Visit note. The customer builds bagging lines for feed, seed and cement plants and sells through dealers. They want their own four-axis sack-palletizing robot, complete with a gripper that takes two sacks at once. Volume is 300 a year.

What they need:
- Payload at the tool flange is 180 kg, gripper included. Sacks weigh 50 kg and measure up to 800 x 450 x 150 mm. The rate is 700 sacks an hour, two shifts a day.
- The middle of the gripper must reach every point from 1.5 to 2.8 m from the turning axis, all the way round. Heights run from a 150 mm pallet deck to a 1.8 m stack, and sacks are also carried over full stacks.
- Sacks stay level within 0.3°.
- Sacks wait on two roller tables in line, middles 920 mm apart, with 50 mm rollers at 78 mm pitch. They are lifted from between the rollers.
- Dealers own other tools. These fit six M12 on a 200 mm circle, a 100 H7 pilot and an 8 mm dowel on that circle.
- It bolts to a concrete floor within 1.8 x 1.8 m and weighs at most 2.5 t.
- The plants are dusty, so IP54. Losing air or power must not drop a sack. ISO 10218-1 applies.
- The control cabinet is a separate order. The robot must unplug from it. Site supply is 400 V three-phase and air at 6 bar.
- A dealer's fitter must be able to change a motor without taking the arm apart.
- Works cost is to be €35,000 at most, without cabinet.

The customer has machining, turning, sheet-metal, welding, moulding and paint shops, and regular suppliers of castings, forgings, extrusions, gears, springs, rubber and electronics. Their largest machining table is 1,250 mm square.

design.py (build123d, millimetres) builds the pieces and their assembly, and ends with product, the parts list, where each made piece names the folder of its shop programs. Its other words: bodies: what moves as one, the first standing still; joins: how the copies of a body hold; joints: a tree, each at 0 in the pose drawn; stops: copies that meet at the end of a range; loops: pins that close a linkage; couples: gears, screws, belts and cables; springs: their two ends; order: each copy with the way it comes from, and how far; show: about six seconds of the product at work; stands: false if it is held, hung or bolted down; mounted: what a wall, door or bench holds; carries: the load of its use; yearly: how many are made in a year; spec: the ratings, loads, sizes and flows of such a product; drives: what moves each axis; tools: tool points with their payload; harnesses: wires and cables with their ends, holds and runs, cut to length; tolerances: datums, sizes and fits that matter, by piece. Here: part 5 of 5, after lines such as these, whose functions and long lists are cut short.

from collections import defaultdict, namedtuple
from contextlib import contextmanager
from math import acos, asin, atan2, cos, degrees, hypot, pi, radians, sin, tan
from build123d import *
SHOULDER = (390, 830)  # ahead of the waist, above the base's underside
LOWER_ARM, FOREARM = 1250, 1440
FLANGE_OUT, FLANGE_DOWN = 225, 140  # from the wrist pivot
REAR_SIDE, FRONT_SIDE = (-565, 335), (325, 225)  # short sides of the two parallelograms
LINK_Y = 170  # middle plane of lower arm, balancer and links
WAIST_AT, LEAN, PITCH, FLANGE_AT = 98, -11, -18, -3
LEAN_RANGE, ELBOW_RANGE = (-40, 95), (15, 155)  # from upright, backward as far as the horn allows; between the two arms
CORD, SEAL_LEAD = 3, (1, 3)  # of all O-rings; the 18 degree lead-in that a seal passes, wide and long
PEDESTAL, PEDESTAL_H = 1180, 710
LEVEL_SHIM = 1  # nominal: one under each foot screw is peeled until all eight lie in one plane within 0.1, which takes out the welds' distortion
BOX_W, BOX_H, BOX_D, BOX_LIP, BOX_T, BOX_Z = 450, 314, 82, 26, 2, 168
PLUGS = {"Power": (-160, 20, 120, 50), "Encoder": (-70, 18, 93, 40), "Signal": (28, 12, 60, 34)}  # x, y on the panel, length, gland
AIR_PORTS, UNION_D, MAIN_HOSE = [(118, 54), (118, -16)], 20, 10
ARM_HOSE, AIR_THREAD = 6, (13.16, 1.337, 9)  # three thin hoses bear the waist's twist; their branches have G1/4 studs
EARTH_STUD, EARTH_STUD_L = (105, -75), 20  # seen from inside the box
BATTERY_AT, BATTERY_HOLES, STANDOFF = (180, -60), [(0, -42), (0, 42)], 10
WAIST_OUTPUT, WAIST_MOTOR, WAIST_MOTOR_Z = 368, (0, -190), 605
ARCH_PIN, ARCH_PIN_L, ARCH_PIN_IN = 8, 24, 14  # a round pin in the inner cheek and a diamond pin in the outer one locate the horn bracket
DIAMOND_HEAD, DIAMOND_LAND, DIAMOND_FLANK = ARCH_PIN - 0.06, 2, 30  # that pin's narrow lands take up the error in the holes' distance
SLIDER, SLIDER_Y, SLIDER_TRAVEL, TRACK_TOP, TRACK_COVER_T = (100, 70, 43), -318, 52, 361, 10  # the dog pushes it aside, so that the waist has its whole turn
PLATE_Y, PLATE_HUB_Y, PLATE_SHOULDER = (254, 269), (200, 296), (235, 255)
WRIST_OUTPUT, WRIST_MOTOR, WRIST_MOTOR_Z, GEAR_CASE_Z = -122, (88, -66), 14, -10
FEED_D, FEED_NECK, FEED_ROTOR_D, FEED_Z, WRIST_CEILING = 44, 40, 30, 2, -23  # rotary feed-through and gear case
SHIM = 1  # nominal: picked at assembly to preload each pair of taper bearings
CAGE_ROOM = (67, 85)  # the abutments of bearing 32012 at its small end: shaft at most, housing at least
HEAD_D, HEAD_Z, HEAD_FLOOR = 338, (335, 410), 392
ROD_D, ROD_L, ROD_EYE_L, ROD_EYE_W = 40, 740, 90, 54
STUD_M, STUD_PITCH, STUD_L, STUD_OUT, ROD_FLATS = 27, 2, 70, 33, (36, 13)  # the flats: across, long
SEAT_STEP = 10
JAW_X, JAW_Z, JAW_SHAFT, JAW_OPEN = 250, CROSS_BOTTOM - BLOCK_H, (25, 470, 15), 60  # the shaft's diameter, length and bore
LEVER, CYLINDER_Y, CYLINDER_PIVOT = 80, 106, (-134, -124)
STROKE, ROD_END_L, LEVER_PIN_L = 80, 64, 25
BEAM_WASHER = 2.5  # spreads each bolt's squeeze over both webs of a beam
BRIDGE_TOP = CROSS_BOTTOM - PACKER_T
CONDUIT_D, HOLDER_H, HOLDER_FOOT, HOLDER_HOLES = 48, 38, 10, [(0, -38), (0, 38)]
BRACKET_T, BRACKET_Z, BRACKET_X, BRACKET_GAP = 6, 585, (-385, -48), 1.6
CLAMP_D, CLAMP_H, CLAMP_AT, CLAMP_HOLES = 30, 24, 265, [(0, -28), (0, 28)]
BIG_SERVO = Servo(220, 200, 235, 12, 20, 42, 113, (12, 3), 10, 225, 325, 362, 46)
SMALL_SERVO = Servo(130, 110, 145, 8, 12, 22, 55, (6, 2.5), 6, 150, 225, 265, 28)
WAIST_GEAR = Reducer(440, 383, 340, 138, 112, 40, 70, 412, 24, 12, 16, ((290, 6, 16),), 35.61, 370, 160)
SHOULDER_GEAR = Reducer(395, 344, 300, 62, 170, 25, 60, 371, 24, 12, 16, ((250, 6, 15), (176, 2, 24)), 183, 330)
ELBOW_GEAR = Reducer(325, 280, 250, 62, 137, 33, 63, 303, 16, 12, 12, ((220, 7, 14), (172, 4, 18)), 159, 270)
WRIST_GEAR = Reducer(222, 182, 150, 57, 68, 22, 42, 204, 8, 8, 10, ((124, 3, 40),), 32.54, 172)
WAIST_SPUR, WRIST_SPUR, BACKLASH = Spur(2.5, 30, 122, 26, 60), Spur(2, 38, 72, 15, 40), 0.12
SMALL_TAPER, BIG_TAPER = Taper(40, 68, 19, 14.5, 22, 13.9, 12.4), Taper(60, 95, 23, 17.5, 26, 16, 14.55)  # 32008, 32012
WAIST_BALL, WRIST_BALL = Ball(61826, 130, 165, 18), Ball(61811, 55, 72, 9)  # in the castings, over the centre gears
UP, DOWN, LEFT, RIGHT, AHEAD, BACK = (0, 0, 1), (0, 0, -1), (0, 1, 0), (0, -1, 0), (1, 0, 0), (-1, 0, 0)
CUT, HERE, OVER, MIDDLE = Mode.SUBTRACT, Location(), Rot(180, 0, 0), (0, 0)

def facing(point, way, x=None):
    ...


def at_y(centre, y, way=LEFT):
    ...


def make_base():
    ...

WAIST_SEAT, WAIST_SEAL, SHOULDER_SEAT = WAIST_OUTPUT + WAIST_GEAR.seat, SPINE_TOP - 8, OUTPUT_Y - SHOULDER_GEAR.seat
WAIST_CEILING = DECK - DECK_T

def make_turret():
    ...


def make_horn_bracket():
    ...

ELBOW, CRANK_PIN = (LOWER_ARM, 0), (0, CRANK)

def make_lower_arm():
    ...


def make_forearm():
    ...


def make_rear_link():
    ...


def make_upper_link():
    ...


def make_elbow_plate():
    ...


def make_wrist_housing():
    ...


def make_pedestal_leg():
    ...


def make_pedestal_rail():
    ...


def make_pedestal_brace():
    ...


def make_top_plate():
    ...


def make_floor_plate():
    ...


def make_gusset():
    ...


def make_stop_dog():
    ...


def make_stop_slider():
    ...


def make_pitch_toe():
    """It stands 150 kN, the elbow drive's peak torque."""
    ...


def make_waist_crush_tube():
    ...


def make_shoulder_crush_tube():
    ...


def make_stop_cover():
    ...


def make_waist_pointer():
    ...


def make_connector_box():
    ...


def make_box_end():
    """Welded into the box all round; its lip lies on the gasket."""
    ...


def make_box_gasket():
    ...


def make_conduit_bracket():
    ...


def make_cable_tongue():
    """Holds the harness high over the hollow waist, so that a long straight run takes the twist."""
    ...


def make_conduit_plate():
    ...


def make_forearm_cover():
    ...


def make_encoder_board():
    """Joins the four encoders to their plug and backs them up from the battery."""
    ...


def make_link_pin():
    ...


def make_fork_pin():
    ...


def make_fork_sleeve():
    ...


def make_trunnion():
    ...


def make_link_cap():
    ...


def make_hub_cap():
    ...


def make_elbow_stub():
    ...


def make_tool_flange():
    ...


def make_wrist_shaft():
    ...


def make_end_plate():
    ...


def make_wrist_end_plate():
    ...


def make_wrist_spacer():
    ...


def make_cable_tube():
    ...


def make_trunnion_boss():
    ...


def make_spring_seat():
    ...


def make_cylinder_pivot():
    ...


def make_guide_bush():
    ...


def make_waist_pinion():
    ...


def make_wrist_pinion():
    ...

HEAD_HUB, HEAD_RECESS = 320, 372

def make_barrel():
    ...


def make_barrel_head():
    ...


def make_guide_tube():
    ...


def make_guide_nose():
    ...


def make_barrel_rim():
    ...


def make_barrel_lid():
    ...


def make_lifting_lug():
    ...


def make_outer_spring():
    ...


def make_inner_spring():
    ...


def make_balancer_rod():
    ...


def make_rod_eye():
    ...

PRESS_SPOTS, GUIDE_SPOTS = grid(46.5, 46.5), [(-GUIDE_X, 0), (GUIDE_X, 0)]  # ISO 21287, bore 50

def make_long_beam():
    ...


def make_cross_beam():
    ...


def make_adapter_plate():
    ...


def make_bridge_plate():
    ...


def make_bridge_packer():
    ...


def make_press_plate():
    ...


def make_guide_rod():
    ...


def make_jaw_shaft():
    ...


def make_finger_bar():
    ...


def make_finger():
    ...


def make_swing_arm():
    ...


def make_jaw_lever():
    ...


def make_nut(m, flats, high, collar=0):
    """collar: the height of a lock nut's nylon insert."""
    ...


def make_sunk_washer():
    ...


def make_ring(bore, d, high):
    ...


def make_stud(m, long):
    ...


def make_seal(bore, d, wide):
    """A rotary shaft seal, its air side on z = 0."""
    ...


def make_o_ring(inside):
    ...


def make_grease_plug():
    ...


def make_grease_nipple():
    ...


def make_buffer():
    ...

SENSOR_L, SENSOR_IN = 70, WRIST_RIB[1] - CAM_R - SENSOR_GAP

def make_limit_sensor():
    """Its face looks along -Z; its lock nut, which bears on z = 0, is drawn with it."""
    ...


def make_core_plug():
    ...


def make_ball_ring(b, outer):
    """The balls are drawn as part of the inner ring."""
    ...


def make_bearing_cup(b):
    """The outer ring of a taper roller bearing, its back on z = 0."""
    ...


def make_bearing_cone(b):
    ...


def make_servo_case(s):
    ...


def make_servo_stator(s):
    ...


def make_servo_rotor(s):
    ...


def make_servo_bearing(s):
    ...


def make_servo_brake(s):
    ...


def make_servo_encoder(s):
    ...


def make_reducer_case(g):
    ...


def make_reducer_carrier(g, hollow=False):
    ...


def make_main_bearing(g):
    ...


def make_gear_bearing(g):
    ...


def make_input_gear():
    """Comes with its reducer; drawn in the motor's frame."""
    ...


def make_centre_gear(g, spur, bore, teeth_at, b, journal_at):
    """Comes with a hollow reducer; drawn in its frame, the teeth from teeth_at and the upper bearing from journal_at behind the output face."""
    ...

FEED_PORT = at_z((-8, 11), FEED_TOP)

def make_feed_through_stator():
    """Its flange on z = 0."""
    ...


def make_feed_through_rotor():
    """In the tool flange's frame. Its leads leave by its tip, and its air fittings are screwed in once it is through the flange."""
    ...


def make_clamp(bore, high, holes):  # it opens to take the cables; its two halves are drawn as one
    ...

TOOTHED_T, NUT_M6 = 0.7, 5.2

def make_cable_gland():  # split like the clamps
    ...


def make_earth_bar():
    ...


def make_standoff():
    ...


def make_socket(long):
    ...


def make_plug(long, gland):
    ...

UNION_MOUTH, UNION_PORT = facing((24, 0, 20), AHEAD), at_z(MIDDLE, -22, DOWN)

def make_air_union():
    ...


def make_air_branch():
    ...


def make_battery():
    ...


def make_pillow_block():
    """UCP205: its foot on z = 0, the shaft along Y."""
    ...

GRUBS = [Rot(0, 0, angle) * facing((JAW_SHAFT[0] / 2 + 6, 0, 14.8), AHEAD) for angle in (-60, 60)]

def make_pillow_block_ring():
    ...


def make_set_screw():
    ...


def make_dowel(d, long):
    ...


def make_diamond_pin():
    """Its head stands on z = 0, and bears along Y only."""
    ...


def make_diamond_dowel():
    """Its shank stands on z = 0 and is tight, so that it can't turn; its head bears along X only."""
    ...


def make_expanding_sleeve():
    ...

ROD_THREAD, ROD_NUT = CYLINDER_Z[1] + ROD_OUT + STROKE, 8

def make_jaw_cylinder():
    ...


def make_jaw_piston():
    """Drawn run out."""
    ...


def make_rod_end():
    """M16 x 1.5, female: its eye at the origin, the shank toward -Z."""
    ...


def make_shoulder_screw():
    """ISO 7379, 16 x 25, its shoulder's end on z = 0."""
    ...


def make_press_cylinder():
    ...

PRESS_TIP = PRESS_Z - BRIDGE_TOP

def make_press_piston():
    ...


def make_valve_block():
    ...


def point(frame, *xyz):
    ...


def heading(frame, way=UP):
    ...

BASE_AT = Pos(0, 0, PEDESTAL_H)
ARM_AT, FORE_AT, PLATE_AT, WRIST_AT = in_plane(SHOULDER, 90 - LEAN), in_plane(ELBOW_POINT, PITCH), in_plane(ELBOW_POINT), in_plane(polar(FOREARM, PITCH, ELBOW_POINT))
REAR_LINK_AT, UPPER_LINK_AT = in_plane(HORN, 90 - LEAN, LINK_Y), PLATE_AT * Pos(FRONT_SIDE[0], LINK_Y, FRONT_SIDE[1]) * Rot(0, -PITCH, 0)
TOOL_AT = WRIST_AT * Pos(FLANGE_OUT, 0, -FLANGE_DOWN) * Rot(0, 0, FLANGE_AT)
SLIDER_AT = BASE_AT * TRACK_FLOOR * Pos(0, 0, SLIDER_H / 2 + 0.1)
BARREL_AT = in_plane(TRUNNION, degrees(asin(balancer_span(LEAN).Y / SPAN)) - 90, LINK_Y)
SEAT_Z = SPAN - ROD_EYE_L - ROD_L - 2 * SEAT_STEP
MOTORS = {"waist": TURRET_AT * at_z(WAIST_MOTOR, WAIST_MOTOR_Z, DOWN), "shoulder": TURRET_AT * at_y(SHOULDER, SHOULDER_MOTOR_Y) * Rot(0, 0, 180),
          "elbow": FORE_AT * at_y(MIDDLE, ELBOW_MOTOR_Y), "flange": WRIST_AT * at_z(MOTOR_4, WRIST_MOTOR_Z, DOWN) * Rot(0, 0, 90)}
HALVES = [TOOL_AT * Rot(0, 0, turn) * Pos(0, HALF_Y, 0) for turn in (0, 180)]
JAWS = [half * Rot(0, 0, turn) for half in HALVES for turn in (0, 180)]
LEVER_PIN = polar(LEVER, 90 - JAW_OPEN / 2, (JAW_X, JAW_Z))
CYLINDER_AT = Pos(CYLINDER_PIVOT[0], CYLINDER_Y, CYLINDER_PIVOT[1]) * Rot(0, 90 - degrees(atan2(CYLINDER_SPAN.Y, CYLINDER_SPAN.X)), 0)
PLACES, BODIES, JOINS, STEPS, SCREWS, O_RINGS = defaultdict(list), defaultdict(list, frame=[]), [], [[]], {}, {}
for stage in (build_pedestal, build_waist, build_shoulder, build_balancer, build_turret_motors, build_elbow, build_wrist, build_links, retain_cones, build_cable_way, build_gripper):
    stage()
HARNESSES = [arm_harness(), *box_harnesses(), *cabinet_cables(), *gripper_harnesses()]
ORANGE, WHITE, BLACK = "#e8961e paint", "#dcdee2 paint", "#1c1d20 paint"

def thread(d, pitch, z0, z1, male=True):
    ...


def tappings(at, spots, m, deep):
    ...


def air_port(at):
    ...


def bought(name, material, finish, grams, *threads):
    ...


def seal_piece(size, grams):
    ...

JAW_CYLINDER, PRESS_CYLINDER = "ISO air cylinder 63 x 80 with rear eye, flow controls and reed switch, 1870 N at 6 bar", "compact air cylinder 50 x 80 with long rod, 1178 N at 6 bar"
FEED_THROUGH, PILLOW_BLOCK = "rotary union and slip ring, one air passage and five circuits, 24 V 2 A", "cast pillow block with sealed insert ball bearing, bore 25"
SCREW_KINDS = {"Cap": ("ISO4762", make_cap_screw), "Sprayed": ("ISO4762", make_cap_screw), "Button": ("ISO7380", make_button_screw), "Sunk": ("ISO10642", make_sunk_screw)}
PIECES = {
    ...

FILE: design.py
    **{f"Bearing {b.size} {part} ring": bought(f"deep groove ball bearing {b.size}, {b.bore} x {b.outside} x {b.wide}", "bearing steel 100Cr6", "ground steel", grams)
       for b, masses in ((WAIST_BALL, (400, 530)), (WRIST_BALL, (36, 47))) for part, grams in zip(("outer", "inner"), masses)},
    "Seal 50x68": seal_piece("50 x 68 x 8", 30), "Seal 60x80": seal_piece("60 x 80 x 8", 40), "Seal 75x95": seal_piece("75 x 95 x 10", 55), "Seal 100x120": seal_piece("100 x 120 x 12", 90),
    "Rod wiper": bought("rod wiper seal 40 x 52 x 7, nbr", "rubber", "black rubber", 12),
    "Rod stud": bought(f"stud M{STUD_M} x {STUD_PITCH} x {STUD_L}, class 10.9, rolled thread", "steel", "blackened steel", 275, thread(STUD_M, STUD_PITCH, 0, -STUD_L)),  # DIN 976
    "Rod bush": bought("wrapped composite bush 40 x 44 x 40", "bronze", "bronze", 80), "Trunnion bush": bought("wrapped composite bush 50 x 55 x 25", "bronze", "bronze", 78),
    "Pin shim": bought("shim washer 40 x 50 x 1", "steel", "bright steel", 5.5), "Stub shim": bought("shim washer 60 x 75 x 1", "steel", "bright steel", 12),
    "Fork shim": bought("shim washer 36 x 45 x 1", "steel", "bright steel", 4.5), "Wrist shim": bought("shim washer 85 x 95 x 1", "steel", "bright steel", 11),
    "Levelling shim": bought("laminated shim washer 22 x 56 x 1", "stainless steel", "bright steel", 16),
    "Core plug": bought("blind rubber grommet for an 80 mm hole, wall to 10 mm", "rubber EPDM", "black rubber", 21),

    "Large end washer": bought("countersunk shaft end washer 11 x 52 x 6", "steel", "blackened steel", 90), "Small end washer": bought("shaft end washer 6.6 x 30 x 2", "steel", "blackened steel", 11),
    "Grease plug": bought("sealing screw plug M10 with hexagon socket", "steel", "zinc steel", 8, thread(10, 1.5, 0, -8)),
    "Grease nipple": bought("flush grease nipple M6 x 1, funnel type", "steel", "zinc steel", 2, thread(6, 1, 0, -6)),
    "Buffer": bought("polyurethane stop buffer 80 x 44 x 20, 95 Shore A, with two steel-bushed holes", "TPU", "black rubber", 85),
    "Diamond pin": bought("hardened and ground diamond locating pin, head 16 g6 x 20, shank 12 n6", "steel", "ground steel", 33),
    "Diamond dowel 8x24": bought(f"hardened and ground diamond locating pin, {ARCH_PIN_L} long, shank {ARCH_PIN} p6 x {ARCH_PIN_IN}, head {DIAMOND_HEAD:g} h6", "steel", "ground steel", 8),
    "Limit sensor": bought("fail-safe inductive sensor M12 x 1, flush, 4 mm, 24 V DC, two outputs, with lock nut and M12 connector", "brass", "nickel", 35, thread(12, 1, 0, -SENSOR_IN)),
    "Cable gland": bought("split flange cable gland with sealing insert, IP54", "PA6", "black plastic", 70), "Earth bar": bought("earth terminal bar, seven ways, 10 mm2", "brass", "brass", 90),
    "Earth stud": bought(f"self-clinching earth stud M6 x {EARTH_STUD_L}, flush head", "steel", "zinc steel", 4.4, thread(6, 1, BOX_T, EARTH_STUD_L)),
    "Toothed washer M6": bought("toothed contact washer 6.4 x 11 x 0.7", "spring steel", "zinc steel", 0.3), "Nut M6": {"bought": "ISO4032 M6"},
    "Feed-through stator": bought(FEED_THROUGH, "aluminium", "black anodised aluminium", 420, air_port(FEED_PORT)), "Feed-through rotor": bought(FEED_THROUGH, "stainless steel", "bright steel", 480),
    "Conduit holder": bought("conduit clamp, nominal width 36", "PA6", "black plastic", 75), "Cable clamp": bought(f"cable clamp with soft lining, bore {CLAMP_D}", "PA6", "black plastic", 55),
    **{f"{name} {part}": bought(f"heavy-duty connector {kind}, bulkhead housing and latched hood with gland", "aluminium", finish, round(grams * PLUGS[name][2]))
       for name, kind in (("Power", "24B, modular, 6 pins 690 V 70 A, 3 pins 40 A, 14 pins 16 A and leading earth"), ("Encoder", "16B, 16 pins"), ("Signal", "6B, 10 pins")) for part, finish, grams in (("socket", "#70747a paint", 2.2), ("plug", "#8d9096 paint", 4))},
    "Air union": bought("bulkhead push-in elbow for 10 mm hose, M20 x 1, with G1/4 port", "brass", "nickel", 70, thread(UNION_D, 1, 0, -22), air_port(UNION_PORT)),
    "Air branch": bought("triple push-in branch fitting, G1/4, for three 6 mm hoses", "brass", "nickel", 55, thread(*AIR_THREAD[:2], 0, -AIR_THREAD[2])),
    "Union nut": bought("hex lock nut M20x1, 24 across flats, 4 high", "brass", "nickel", 6, thread(UNION_D, 1, 0, 4, False)),
    "Battery pack": bought("encoder battery pack 3.6 V 5.2 Ah, primary cells, with lead", "ABS", "blue plastic", 55),
    "Pillow block": bought(PILLOW_BLOCK, "cast iron", "light grey paint", 715), "Pillow block ring": bought(PILLOW_BLOCK, "bearing steel 100Cr6", "bright steel", 86, *[t for grub in GRUBS for t in tappings(grub * Pos(0, 0, -1.6), [MIDDLE], 6, 4.4)]),
    "Expanding sleeve": bought("keyless shaft clamp, expanding sleeve 25 x 50, 400 N m", "steel", "bright steel", 230),
    "Jaw cylinder": bought(JAW_CYLINDER, "aluminium", "anodised aluminium", 1850), "Jaw piston": bought(JAW_CYLINDER, "steel", "chrome", 630, thread(16, 1.5, ROD_THREAD, ROD_THREAD + 32)),
    "Rod end": bought("female rod end M16 x 1.5, right-hand, bore 16", "steel", "zinc steel", 210, thread(16, 1.5, -ROD_END_L, -30, False)),
    "Rod nut": bought("thin hex nut M16x1.5, 24 across flats, 8 high", "steel", "zinc steel", 18, thread(16, 1.5, 0, ROD_NUT, False)),
    "Shoulder screw": bought("shoulder screw 16 x 25, M12, ISO 7379, 12.9", "steel", "blackened steel", 90, thread(12, 1.75, 0, -18)),
    "Press cylinder": bought(PRESS_CYLINDER, "aluminium", "anodised aluminium", 800, *tappings(OVER, PRESS_SPOTS, 8, 18)),
    "Press piston": bought(PRESS_CYLINDER, "steel", "chrome", 340, thread(10, 1.5, PRESS_TIP, PRESS_TIP + 18, False)),
    "Valve block": bought("valve terminal with three double-solenoid 5/2 valves, inlet check valve, regulator plate, CAN node with switched terminator and two inputs, 24 V DC 10 W", "aluminium", "anodised aluminium", 1700),
    "Anchor stud": {"bought": "ROD M20x70"}, "Nut M20": {"bought": "ISO4032 M20"}, "Washer M20": {"bought": "ISO7089 M20"},
    "Large washer M10": bought("large washer 10.5 x 30 x 2.5", "steel", "zinc steel", 12),  # ISO 7093
    "Lock nut M10": {"bought": "ISO7040 M10"}, "Lock nut M4": {"bought": "ISO10511 M4"}, "Standoff": bought(f"blind self-clinching standoff M3 x {STANDOFF}", "steel", "zinc steel", 0.7, thread(3, 0.5, STANDOFF, 2, False)),
    "Washer M6": {"bought": "ISO7089 M6"}, "Set screw": {"bought": "ISO4026 M6x6"}, "Dowel 8x24": {"bought": "ISO2338 8x24"}, "Dowel 16x40": {"bought": "ISO2338 16x40"},
    "Hardened dowel 16x40": bought("hardened dowel pin 16 m6 x 40", "steel", "ground steel", 63), "Dowel 20x55": bought("hardened dowel pin 20 m6 x 55", "steel", "ground steel", 135),  # ISO 8734
    **{piece: {"bought": f"ORING {inside}x{CORD}"} for piece, inside in O_RINGS.items()},
    **{piece: {"bought": f"{SCREW_KINDS[kind][0]} M{m}x{long}", **({"finish": ORANGE} if kind == "Sprayed" else {})} for piece, (kind, m, long) in SCREWS.items()},
}


# ======================================================================== Joints and drives
def joint(name, kind, on, moves, at, span=None, **more):
    return {"name": name, "type": kind, "on": on, "moves": moves, "at": point(at), "axis": heading(at), **({"range": list(span)} if span else {}), **more}


def loop(a, b, at):
    return {"between": [a, b], "at": point(at), "axis": heading(at)}


def pose(out, high, waist=0, flange=0):
    """The four axes' values that bring the flange so far out from the waist and so high above the floor."""
    span = Vector(out - FLANGE_OUT - SHOULDER[0], high + FLANGE_DOWN - PEDESTAL_H - SHOULDER[1])
    corner = lambda a, b, c: degrees(acos((a * a + b * b - c * c) / (2 * a * b)))
    lean = 90 - degrees(atan2(span.Y, span.X)) - corner(LOWER_ARM, span.length, FOREARM)
    return {"waist": waist, "shoulder": round(lean - LEAN, 1), "elbow": round(OPENING - corner(LOWER_ARM, FOREARM, span.length), 1), "flange": flange}


def grip(closed):
    return {**{f"jaw cylinder {n}": 0 if closed else -STROKE for n in (1, 2, 3, 4)}, **{f"press {n}": 0 if closed else STROKE for n in (1, 2)}}


OPENING = 90 + LEAN + PITCH  # between the two arms, as drawn
JOINTS = [
    joint("waist", "hinge", "frame", "turret", BASE_AT * Pos(0, 0, WAIST_SEAT), (-180 - WAIST_AT, 180 - WAIST_AT)),
    joint("shoulder", "hinge", "turret", "lower arm", ARM_AT * at_y(MIDDLE, 0), [a - LEAN for a in LEAN_RANGE]),
    # As on every robot of this kind, the controller ties this range to the shoulder's angle, to keep the forearm under PITCH_LIMIT. The limit sensor and the buffer in the wrist back it up.
    joint("elbow", "hinge", "lower arm", "forearm", FORE_AT * at_y(MIDDLE, 0), [OPENING - a for a in reversed(ELBOW_RANGE)]),
    joint("wrist pivot", "hinge", "forearm", "wrist", WRIST_AT * at_y(MIDDLE, 0)),
    joint("flange", "hinge", "wrist", "gripper", TOOL_AT * Pos(0, 0, 60), (-360 - FLANGE_AT, 360 - FLANGE_AT)),
    joint("plate pivot", "hinge", "lower arm", "elbow plate", PLATE_AT * at_y(MIDDLE, sum(PLATE_SHOULDER) / 2)),
    joint("rear link pivot", "hinge", "turret", "rear link", REAR_LINK_AT * at_y(MIDDLE, 0)),
    joint("upper link pivot", "hinge", "elbow plate", "upper link", UPPER_LINK_AT * at_y(MIDDLE, 0)),
    joint("trunnions", "hinge", "turret", "barrel", BARREL_AT * at_y(MIDDLE, 0)),
    joint("balancer rod", "slide", "barrel", "rod", BARREL_AT * Pos(0, 0, HEAD_HUB)),
    joint("stop slider", "slide", "frame", "stop slider", SLIDER_AT * facing((0, 0, 0), AHEAD), (-SLIDER_TRAVEL, SLIDER_TRAVEL)),  # the dog pushes it in the last 9 degrees of the waist's range
    *[joint(f"{axis} motor", "hinge", body, f"{axis} rotor", MOTORS[axis]) for axis, body in zip(MOTORS, ("turret", "turret", "forearm", "wrist"))],
    joint("waist centre gear", "hinge", "turret", "waist gear", BASE_AT * Pos(0, 0, WAIST_SEAT)),
    joint("flange centre gear", "hinge", "wrist", "flange gear", TOOL_AT * Pos(0, 0, 80)),
    *[j for n, at in enumerate(JAWS, 1) for j in (joint(f"jaw {n}", "hinge", "gripper", f"jaw {n}", at * at_y((JAW_X, JAW_Z), 0)),
                                                  joint(f"cylinder pivot {n}", "hinge", "gripper", f"cylinder {n}", at * CYLINDER_AT * at_y(MIDDLE, 0)),
                                                  joint(f"jaw cylinder {n}", "slide", f"cylinder {n}", f"piston {n}", at * CYLINDER_AT, (-STROKE, 0)))],
    *[joint(f"press {n}", "slide", "gripper", f"press {n}", at * Pos(0, 0, BRIDGE_TOP), (0, STROKE)) for n, at in enumerate(HALVES, 1)],
]
LOOPS = [loop("rear link", "elbow plate", PLATE_AT * at_y(REAR_SIDE, LINK_Y)), loop("upper link", "wrist", WRIST_AT * at_y(FRONT_SIDE, LINK_Y)), loop("rod", "lower arm", ARM_AT * at_y(CRANK_PIN, LINK_Y)),
         *[loop(f"piston {n}", f"jaw {n}", at * at_y(LEVER_PIN, CYLINDER_Y)) for n, at in enumerate(JAWS, 1)]]
COUPLES = [
    {"follows": "waist centre gear", "drive": "waist", "ratio": -WAIST_GEAR.ratio, "between": ["Waist centre gear-1", "Waist reducer carrier-1"], "unit": True},
    {"follows": "waist motor", "drive": "waist centre gear", "ratio": WAIST_SPUR.wheel / WAIST_SPUR.pinion, "between": ["Waist pinion-1", "Waist centre gear-1"]},
    {"follows": "shoulder motor", "drive": "shoulder", "ratio": SHOULDER_GEAR.ratio, "between": ["Shoulder input gear-1", "Shoulder reducer carrier-1"], "unit": True},
    {"follows": "elbow motor", "drive": "elbow", "ratio": -ELBOW_GEAR.ratio, "between": ["Elbow input gear-1", "Elbow reducer carrier-1"], "unit": True},
    {"follows": "flange centre gear", "drive": "flange", "ratio": WRIST_GEAR.ratio, "between": ["Wrist centre gear-1", "Wrist reducer carrier-1"], "unit": True},
    {"follows": "flange motor", "drive": "flange centre gear", "ratio": WRIST_SPUR.wheel / WRIST_SPUR.pinion, "between": ["Wrist pinion-1", "Wrist centre gear-1"]},
]
# Motor torque x ratio x 0.8 to 0.85, and no more than the reducer bears. The motors give their rated torque without end up to half speed, and at top speed for the seconds of a move.
# With 180 kg under the flange the elbow holds 4,450 N m at most, 73% of its motor's rating. The shoulder carries up to 11,800, of which the balancer leaves 5,450 at most to its drive.
# A jaw is held shut with 129 N m; sack and press plate together open it with about 42.
DRIVES = [
    *[{"joint": axis, "by": [f"{size} servo stator-{n}", f"{size} servo rotor-{n}"], "rated": rated, "peak": peak, "speed": speed, "brake": True} for axis, size, n, rated, peak, speed in
      (("waist", "Large", 1, 3130, 7840, 120), ("shoulder", "Large", 2, 7000, 16000, 98), ("elbow", "Large", 3, 4900, 12250, 110), ("flange", "Small", 1, 350, 1050, 280))],
    *[{"joint": f"jaw cylinder {n}", "by": [f"Jaw cylinder-{n}", f"Jaw piston-{n}"], "rated": 1680, "peak": 1870, "speed": 160} for n in (1, 2, 3, 4)],
    *[{"joint": f"press {n}", "by": [f"Press cylinder-{n}", f"Press piston-{n}"], "rated": 175, "peak": 196, "speed": 160} for n in (1, 2)],  # regulated to 1 bar, so that they can't force the jaws
]
SHOW = [{"move": move, "seconds": seconds} for move, seconds in (
    (pose(2150, 1150), 1), (grip(False), 0.5), (pose(2000, 1900), 0.7), (pose(2300, 1900, -WAIST_AT, 93), 1.2), (pose(2500, 1250, -WAIST_AT, 93), 0.7),
    (grip(True), 0.6), (pose(2100, 2100, -WAIST_AT, 93), 0.8), ({"waist": 0, "shoulder": 0, "elbow": 0, "flange": 0}, 1.2))]


def copies(piece, shape):
    return [place * shape for place in PLACES[piece]]


def screw_copies(piece):
    kind, m, long = SCREWS[piece]
    return copies(piece, SCREW_KINDS[kind][1](m, long))


if __name__ == "__main__":
    assembly = Compound(children=[
        *copies("Floor plate", make_floor_plate()),  # Floor plate
        *copies("Pedestal leg", make_pedestal_leg()),  # Pedestal leg
        *copies("Pedestal rail", make_pedestal_rail()),  # Pedestal rail
        *copies("Pedestal brace", make_pedestal_brace()),  # Pedestal brace
        *copies("Gusset", make_gusset()),  # Gusset
        *copies("Top plate", make_top_plate()),  # Top plate
        *copies("Base", make_base()),  # Base
        *copies("Turret", make_turret()),  # Turret
        *copies("Horn bracket", make_horn_bracket()),  # Horn bracket
        *copies("Lower arm", make_lower_arm()),  # Lower arm
        *copies("Forearm", make_forearm()),  # Forearm
        *copies("Rear link", make_rear_link()),  # Rear link
        *copies("Upper link", make_upper_link()),  # Upper link
        *copies("Elbow plate", make_elbow_plate()),  # Elbow plate
        *copies("Wrist housing", make_wrist_housing()),  # Wrist housing
        *copies("Rod eye", make_rod_eye()),  # Rod eye
        *copies("Connector box", make_connector_box()),  # Connector box
        *copies("Box end", make_box_end()),  # Box end
        *copies("Box gasket", make_box_gasket()),  # Box gasket
        *copies("Stop dog", make_stop_dog()),  # Stop dog
        *copies("Stop slider", make_stop_slider()),  # Stop slider
        *copies("Pitch toe", make_pitch_toe()),  # Pitch toe
        *copies("Stop cover", make_stop_cover()),  # Stop cover
        *copies("Waist crush tube", make_waist_crush_tube()),  # Waist crush tube
        *copies("Shoulder crush tube", make_shoulder_crush_tube()),  # Shoulder crush tube
        *copies("Waist pointer", make_waist_pointer()),  # Waist pointer
        *copies("Conduit plate", make_conduit_plate()),  # Conduit plate
        *copies("Conduit bracket", make_conduit_bracket()),  # Conduit bracket
        *copies("Cable tongue", make_cable_tongue()),  # Cable tongue
        *copies("Forearm cover", make_forearm_cover()),  # Forearm cover
        *copies("Barrel", make_barrel()),  # Barrel
        *copies("Barrel rim", make_barrel_rim()),  # Barrel rim
        *copies("Barrel lid", make_barrel_lid()),  # Barrel lid
        *copies("Lifting lug", make_lifting_lug()),  # Lifting lug
        *copies("Trunnion boss", make_trunnion_boss()),  # Trunnion boss
        *copies("Barrel head", make_barrel_head()),  # Barrel head
        *copies("Guide tube", make_guide_tube()),  # Guide tube
        *copies("Guide nose", make_guide_nose()),  # Guide nose
        *copies("Fork pin", make_fork_pin()),  # Fork pin
        *copies("Fork sleeve", make_fork_sleeve()),  # Fork sleeve
        *copies("Trunnion", make_trunnion()),  # Trunnion
        *copies("Link pin", make_link_pin()),  # Link pin
        *copies("Elbow stub", make_elbow_stub()),  # Elbow stub
        *copies("Link cap", make_link_cap()),  # Link cap
        *copies("Hub cap", make_hub_cap()),  # Hub cap
        *copies("Tool flange", make_tool_flange()),  # Tool flange
        *copies("Cable tube", make_cable_tube()),  # Cable tube
        *copies("Wrist spacer", make_wrist_spacer()),  # Wrist spacer
        *copies("Spring seat", make_spring_seat()),  # Spring seat
        *copies("Cylinder pivot", make_cylinder_pivot()),  # Cylinder pivot
        *copies("Wrist shaft", make_wrist_shaft()),  # Wrist shaft
        *copies("End plate", make_end_plate()),  # End plate
        *copies("Wrist end plate", make_wrist_end_plate()),  # Wrist end plate
        *copies("Balancer rod", make_balancer_rod()),  # Balancer rod
        *copies("Jaw shaft", make_jaw_shaft()),  # Jaw shaft
        *copies("Guide rod", make_guide_rod()),  # Guide rod
        *copies("Waist pinion", make_waist_pinion()),  # Waist pinion
        *copies("Wrist pinion", make_wrist_pinion()),  # Wrist pinion
        *copies("Outer spring", make_outer_spring()),  # Outer spring
        *copies("Inner spring", make_inner_spring()),  # Inner spring
        *copies("Encoder board", make_encoder_board()),  # Encoder board
        *copies("Long beam", make_long_beam()),  # Long beam
        *copies("Cross beam", make_cross_beam()),  # Cross beam
        *copies("Adapter plate", make_adapter_plate()),  # Adapter plate
        *copies("Bridge plate", make_bridge_plate()),  # Bridge plate
        *copies("Bridge packer", make_bridge_packer()),  # Bridge packer
        *copies("Press plate", make_press_plate()),  # Press plate
        *copies("Swing arm", make_swing_arm()),  # Swing arm
        *copies("Jaw lever", make_jaw_lever()),  # Jaw lever
        *copies("Finger", make_finger()),  # Finger
        *copies("Finger bar", make_finger_bar()),  # Finger bar
        *copies("Guide bush", make_guide_bush()),  # Guide bush
        *copies("Large servo case", make_servo_case(BIG_SERVO)),  # Large servo case
        *copies("Large servo stator", make_servo_stator(BIG_SERVO)),  # Large servo stator
        *copies("Large servo rotor", make_servo_rotor(BIG_SERVO)),  # Large servo rotor
        *copies("Large servo brake", make_servo_brake(BIG_SERVO)),  # Large servo brake
        *copies("Large servo encoder", make_servo_encoder(BIG_SERVO)),  # Large servo encoder
        *copies("Large servo bearing", make_servo_bearing(BIG_SERVO)),  # Large servo bearing
        *copies("Small servo case", make_servo_case(SMALL_SERVO)),  # Small servo case
        *copies("Small servo stator", make_servo_stator(SMALL_SERVO)),  # Small servo stator
        *copies("Small servo rotor", make_servo_rotor(SMALL_SERVO)),  # Small servo rotor
        *copies("Small servo brake", make_servo_brake(SMALL_SERVO)),  # Small servo brake
        *copies("Small servo encoder", make_servo_encoder(SMALL_SERVO)),  # Small servo encoder
        *copies("Small servo bearing", make_servo_bearing(SMALL_SERVO)),  # Small servo bearing
        *copies("Waist reducer case", make_reducer_case(WAIST_GEAR)),  # Waist reducer case
        *copies("Waist reducer carrier", make_reducer_carrier(WAIST_GEAR, hollow=True)),  # Waist reducer carrier
        *copies("Waist main bearing", make_main_bearing(WAIST_GEAR)),  # Waist main bearing
        *copies("Waist centre gear", make_centre_gear(WAIST_GEAR, WAIST_SPUR, 110, WAIST_MOTOR_Z - BIG_SERVO.reach - 2 - WAIST_OUTPUT, WAIST_BALL, WAIST_CEILING - WAIST_OUTPUT)),  # Waist centre gear
        *copies("Waist gear bearing", make_gear_bearing(WAIST_GEAR)),  # Waist gear bearing
        *copies("Shoulder reducer case", make_reducer_case(SHOULDER_GEAR)),  # Shoulder reducer case
        *copies("Shoulder reducer carrier", make_reducer_carrier(SHOULDER_GEAR)),  # Shoulder reducer carrier
        *copies("Shoulder main bearing", make_main_bearing(SHOULDER_GEAR)),  # Shoulder main bearing
        *copies("Shoulder input gear", make_input_gear()),  # Shoulder input gear
        *copies("Elbow reducer case", make_reducer_case(ELBOW_GEAR)),  # Elbow reducer case
        *copies("Elbow reducer carrier", make_reducer_carrier(ELBOW_GEAR)),  # Elbow reducer carrier
        *copies("Elbow main bearing", make_main_bearing(ELBOW_GEAR)),  # Elbow main bearing
        *copies("Elbow input gear", make_input_gear()),  # Elbow input gear
        *copies("Wrist reducer case", make_reducer_case(WRIST_GEAR)),  # Wrist reducer case
        *copies("Wrist reducer carrier", make_reducer_carrier(WRIST_GEAR, hollow=True)),  # Wrist reducer carrier
        *copies("Wrist main bearing", make_main_bearing(WRIST_GEAR)),  # Wrist main bearing
        *copies("Wrist centre gear", make_centre_gear(WRIST_GEAR, WRIST_SPUR, FEED_D + 0.1, WRIST_MOTOR_Z - SMALL_SERVO.reach - 2 - WRIST_OUTPUT, WRIST_BALL, WRIST_CEILING - WRIST_OUTPUT)),  # Wrist centre gear
        *copies("Wrist gear bearing", make_gear_bearing(WRIST_GEAR)),  # Wrist gear bearing
        *copies("Bearing 32008 cup", make_bearing_cup(SMALL_TAPER)),  # Bearing 32008 cup
        *copies("Bearing 32008 cone", make_bearing_cone(SMALL_TAPER)),  # Bearing 32008 cone
        *copies("Bearing 32012 cup", make_bearing_cup(BIG_TAPER)),  # Bearing 32012 cup
        *copies("Bearing 32012 cone", make_bearing_cone(BIG_TAPER)),  # Bearing 32012 cone
        *copies("Bearing 61826 outer ring", make_ball_ring(WAIST_BALL, outer=True)),  # Bearing 61826 outer ring
        *copies("Bearing 61826 inner ring", make_ball_ring(WAIST_BALL, outer=False)),  # Bearing 61826 inner ring
        *copies("Bearing 61811 outer ring", make_ball_ring(WRIST_BALL, outer=True)),  # Bearing 61811 outer ring
        *copies("Bearing 61811 inner ring", make_ball_ring(WRIST_BALL, outer=False)),  # Bearing 61811 inner ring
        *copies("Seal 50x68", make_seal(50, 68, 8)),  # Seal 50x68
        *copies("Seal 60x80", make_seal(60, 80, 8)),  # Seal 60x80
        *copies("Seal 75x95", make_seal(75, 95, 10)),  # Seal 75x95
        *copies("Seal 100x120", make_seal(100, 120, 12)),  # Seal 100x120
        *copies("Rod wiper", make_seal(40, 52, 7)),  # Rod wiper
        *copies("Rod bush", make_ring(ROD_D, 44, 40)),  # Rod bush
        *copies("Trunnion bush", make_ring(50, 55, 25)),  # Trunnion bush
        *copies("Pin shim", make_ring(40.1, 50, SHIM)),  # Pin shim
        *copies("Stub shim", make_ring(60.1, 75, SHIM)),  # Stub shim
        *copies("Fork shim", make_ring(36.1, 44.9, SHIM)),  # Fork shim
        *copies("Wrist shim", make_ring(CAGE_ROOM[1], 94.8, SHIM)),  # Wrist shim
        *copies("Levelling shim", make_ring(22, 56, LEVEL_SHIM)),  # Levelling shim
        *copies("Core plug", make_core_plug()),  # Core plug
        *copies("Large end washer", make_sunk_washer()),  # Large end washer
        *copies("Small end washer", make_ring(6.6, 30, 2)),  # Small end washer
        *copies("Grease plug", make_grease_plug()),  # Grease plug
        *copies("Buffer", make_buffer()),  # Buffer
        *copies("Grease nipple", make_grease_nipple()),  # Grease nipple
        *copies("Diamond pin", make_diamond_pin()),  # Diamond pin
        *copies("Limit sensor", make_limit_sensor()),  # Limit sensor
        *copies("Cable gland", make_cable_gland()),  # Cable gland
        *copies("Earth bar", make_earth_bar()),  # Earth bar
        *copies("Earth stud", make_ring(0, 6, EARTH_STUD_L)),  # Earth stud
        *copies("Toothed washer M6", make_ring(6.4, 11, TOOTHED_T)),  # Toothed washer M6
        *copies("Nut M6", make_nut(6, 10, NUT_M6)),  # Nut M6
        *copies("Feed-through stator", make_feed_through_stator()),  # Feed-through stator
        *copies("Feed-through rotor", make_feed_through_rotor()),  # Feed-through rotor
        *copies("Conduit holder", make_clamp(CONDUIT_D, HOLDER_H, HOLDER_HOLES)),  # Conduit holder
        *copies("Cable clamp", make_clamp(CLAMP_D, CLAMP_H, CLAMP_HOLES)),  # Cable clamp
        *copies("Power socket", make_socket(PLUGS["Power"][2])),  # Power socket
        *copies("Power plug", make_plug(*PLUGS["Power"][2:])),  # Power plug
        *copies("Encoder socket", make_socket(PLUGS["Encoder"][2])),  # Encoder socket
        *copies("Encoder plug", make_plug(*PLUGS["Encoder"][2:])),  # Encoder plug
        *copies("Signal socket", make_socket(PLUGS["Signal"][2])),  # Signal socket
        *copies("Signal plug", make_plug(*PLUGS["Signal"][2:])),  # Signal plug
        *copies("Air union", make_air_union()),  # Air union
        *copies("Air branch", make_air_branch()),  # Air branch
        *copies("Union nut", make_nut(UNION_D, 24, 4)),  # Union nut
        *copies("Battery pack", make_battery()),  # Battery pack
        *copies("Pillow block", make_pillow_block()),  # Pillow block
        *copies("Pillow block ring", make_pillow_block_ring()),  # Pillow block ring
        *copies("Expanding sleeve", make_expanding_sleeve()),  # Expanding sleeve
        *copies("Jaw cylinder", make_jaw_cylinder()),  # Jaw cylinder
        *copies("Jaw piston", make_jaw_piston()),  # Jaw piston
        *copies("Rod end", make_rod_end()),  # Rod end
        *copies("Rod nut", make_nut(16, 24, ROD_NUT)),  # Rod nut
        *copies("Shoulder screw", make_shoulder_screw()),  # Shoulder screw
        *copies("Press cylinder", make_press_cylinder()),  # Press cylinder
        *copies("Press piston", make_press_piston()),  # Press piston
        *copies("Valve block", make_valve_block()),  # Valve block
        *copies("Anchor stud", make_stud(20, 70)),  # Anchor stud
        *copies("Rod stud", make_stud(STUD_M, STUD_L)),  # Rod stud
        *copies("Nut M20", make_nut(20, 30, 18)),  # Nut M20
        *copies("Washer M20", make_ring(21, 37, 3)),  # Washer M20
        *copies("Large washer M10", make_ring(10.5, 30, BEAM_WASHER)),  # Large washer M10
        *copies("Lock nut M10", make_nut(10, 16, 8.4, 3)),  # Lock nut M10
        *copies("Lock nut M4", make_nut(4, 7, 3.2, 1.8)),  # Lock nut M4
        *copies("Standoff", make_standoff()),  # Standoff
        *copies("Washer M6", make_ring(6.4, 12, BRACKET_GAP)),  # Washer M6
        *copies("Set screw", make_set_screw()),  # Set screw
        *copies("Dowel 8x24", make_dowel(8, 24)),  # Dowel 8x24
        *copies("Diamond dowel 8x24", make_diamond_dowel()),  # Diamond dowel 8x24
        *copies("Dowel 16x40", make_dowel(16, 40)),  # Dowel 16x40
        *copies("Hardened dowel 16x40", make_dowel(16, 40)),  # Hardened dowel 16x40
        *copies("Dowel 20x55", make_dowel(20, 55)),  # Dowel 20x55
        *copies("O-ring 370x3", make_o_ring(WAIST_GEAR.pilot - 5)),  # O-ring 370x3
        *copies("O-ring 160x3", make_o_ring(160)),  # O-ring 160x3
        *copies("O-ring 330x3", make_o_ring(SHOULDER_GEAR.pilot - 5)),  # O-ring 330x3
        *copies("O-ring 80x3", make_o_ring(80)),  # O-ring 80x3
        *copies("O-ring 270x3", make_o_ring(ELBOW_GEAR.pilot - 5)),  # O-ring 270x3
        *copies("O-ring 172x3", make_o_ring(WRIST_GEAR.pilot - 5)),  # O-ring 172x3
        *copies("O-ring 39x3", make_o_ring(39)),  # O-ring 39x3
        *copies("O-ring 25x3", make_o_ring(25)),  # O-ring 25x3
        *screw_copies("Button screw M5x10"),  # Button screw M5x10
        *screw_copies("Button screw M6x16"),  # Button screw M6x16
        *screw_copies("Button screw M8x16"),  # Button screw M8x16
        *screw_copies("Button screw M10x16"),  # Button screw M10x16
        *screw_copies("Cap screw M3x8"),  # Cap screw M3x8
        *screw_copies("Cap screw M4x12"),  # Cap screw M4x12
        *screw_copies("Cap screw M5x12"),  # Cap screw M5x12
        *screw_copies("Cap screw M6x10"),  # Cap screw M6x10
        *screw_copies("Cap screw M6x16"),  # Cap screw M6x16
        *screw_copies("Cap screw M6x20"),  # Cap screw M6x20
        *screw_copies("Cap screw M8x25"),  # Cap screw M8x25
        *screw_copies("Cap screw M8x35"),  # Cap screw M8x35

        *screw_copies("Cap screw M10x25"),  # Cap screw M10x25
        *screw_copies("Cap screw M10x65"),  # Cap screw M10x65
        *screw_copies("Cap screw M10x80"),  # Cap screw M10x80
        *screw_copies("Cap screw M10x110"),  # Cap screw M10x110
        *screw_copies("Cap screw M10x130"),  # Cap screw M10x130
        *screw_copies("Cap screw M10x140"),  # Cap screw M10x140
        *screw_copies("Cap screw M10x160"),  # Cap screw M10x160
        *screw_copies("Cap screw M12x30"),  # Cap screw M12x30
        *screw_copies("Cap screw M12x35"),  # Cap screw M12x35
        *screw_copies("Cap screw M12x50"),  # Cap screw M12x50
        *screw_copies("Cap screw M12x55"),  # Cap screw M12x55
        *screw_copies("Cap screw M16x55"),  # Cap screw M16x55
        *screw_copies("Cap screw M20x50"),  # Cap screw M20x50
        *screw_copies("Cap screw M20x75"),  # Cap screw M20x75
        *screw_copies("Sprayed screw M6x16"),  # Sprayed screw M6x16
        *screw_copies("Sprayed screw M8x20"),  # Sprayed screw M8x20
        *screw_copies("Sprayed screw M10x35"),  # Sprayed screw M10x35
        *screw_copies("Sprayed screw M10x60"),  # Sprayed screw M10x60
        *screw_copies("Sprayed screw M12x65"),  # Sprayed screw M12x65
        *screw_copies("Sprayed screw M16x55"),  # Sprayed screw M16x55
        *screw_copies("Sunk screw M8x20"),  # Sunk screw M8x20
        *screw_copies("Sunk screw M8x25"),  # Sunk screw M8x25
        *screw_copies("Sunk screw M10x25"),  # Sunk screw M10x25
    ])

product = {
    "name": "Four-axis sack palletizing robot",
    "yearly": 300,
    "pieces": PIECES,
    "bodies": dict(BODIES),
    "joins": JOINS,
    "joints": JOINTS,
    "loops": LOOPS,
    "couples": COUPLES,
    "stops": [{"joint": "stop slider", "at": s * SLIDER_TRAVEL, "between": ["Stop slider-1", f"Waist crush tube-{n}"]} for n, s in ((1, 1), (2, -1))],
    "springs": [{"copy": f"{name} spring-1", "from": ["barrel", point(BARREL_AT, 0, 0, HEAD_FLOOR)], "to": ["rod", point(BARREL_AT, 0, 0, z)]} for name, z in (("Outer", SEAT_Z), ("Inner", SEAT_Z + SEAT_STEP))],
    "drives": DRIVES,
    "tools": [{"on": "Tool flange-1", "at": point(TOOL_AT), "payload_kg": 180}],  # the gripper's 79 kg and two sacks
    "carries": [{"on": [f"Finger-{n + 1}" for n in range(len(PLACES["Finger"]))], "newtons": 980}],  # a sack of 50 kg in each half
    "tolerances": {"together": [["Turret", "Stop dog"], ["Forearm", "Pitch toe"]]},  # both dowels must share the blow, so their holes are reamed through the stop and its casting at once
    "harnesses": HARNESSES,
    "order": STEPS[0],
    "show": SHOW,
    "stands": False,
    "mounted": [name for name in BODIES["frame"] if name.startswith(("Floor plate", "Anchor stud"))],
    "spec": {"grams": (1213 + 560 + 110) * 1000},
}
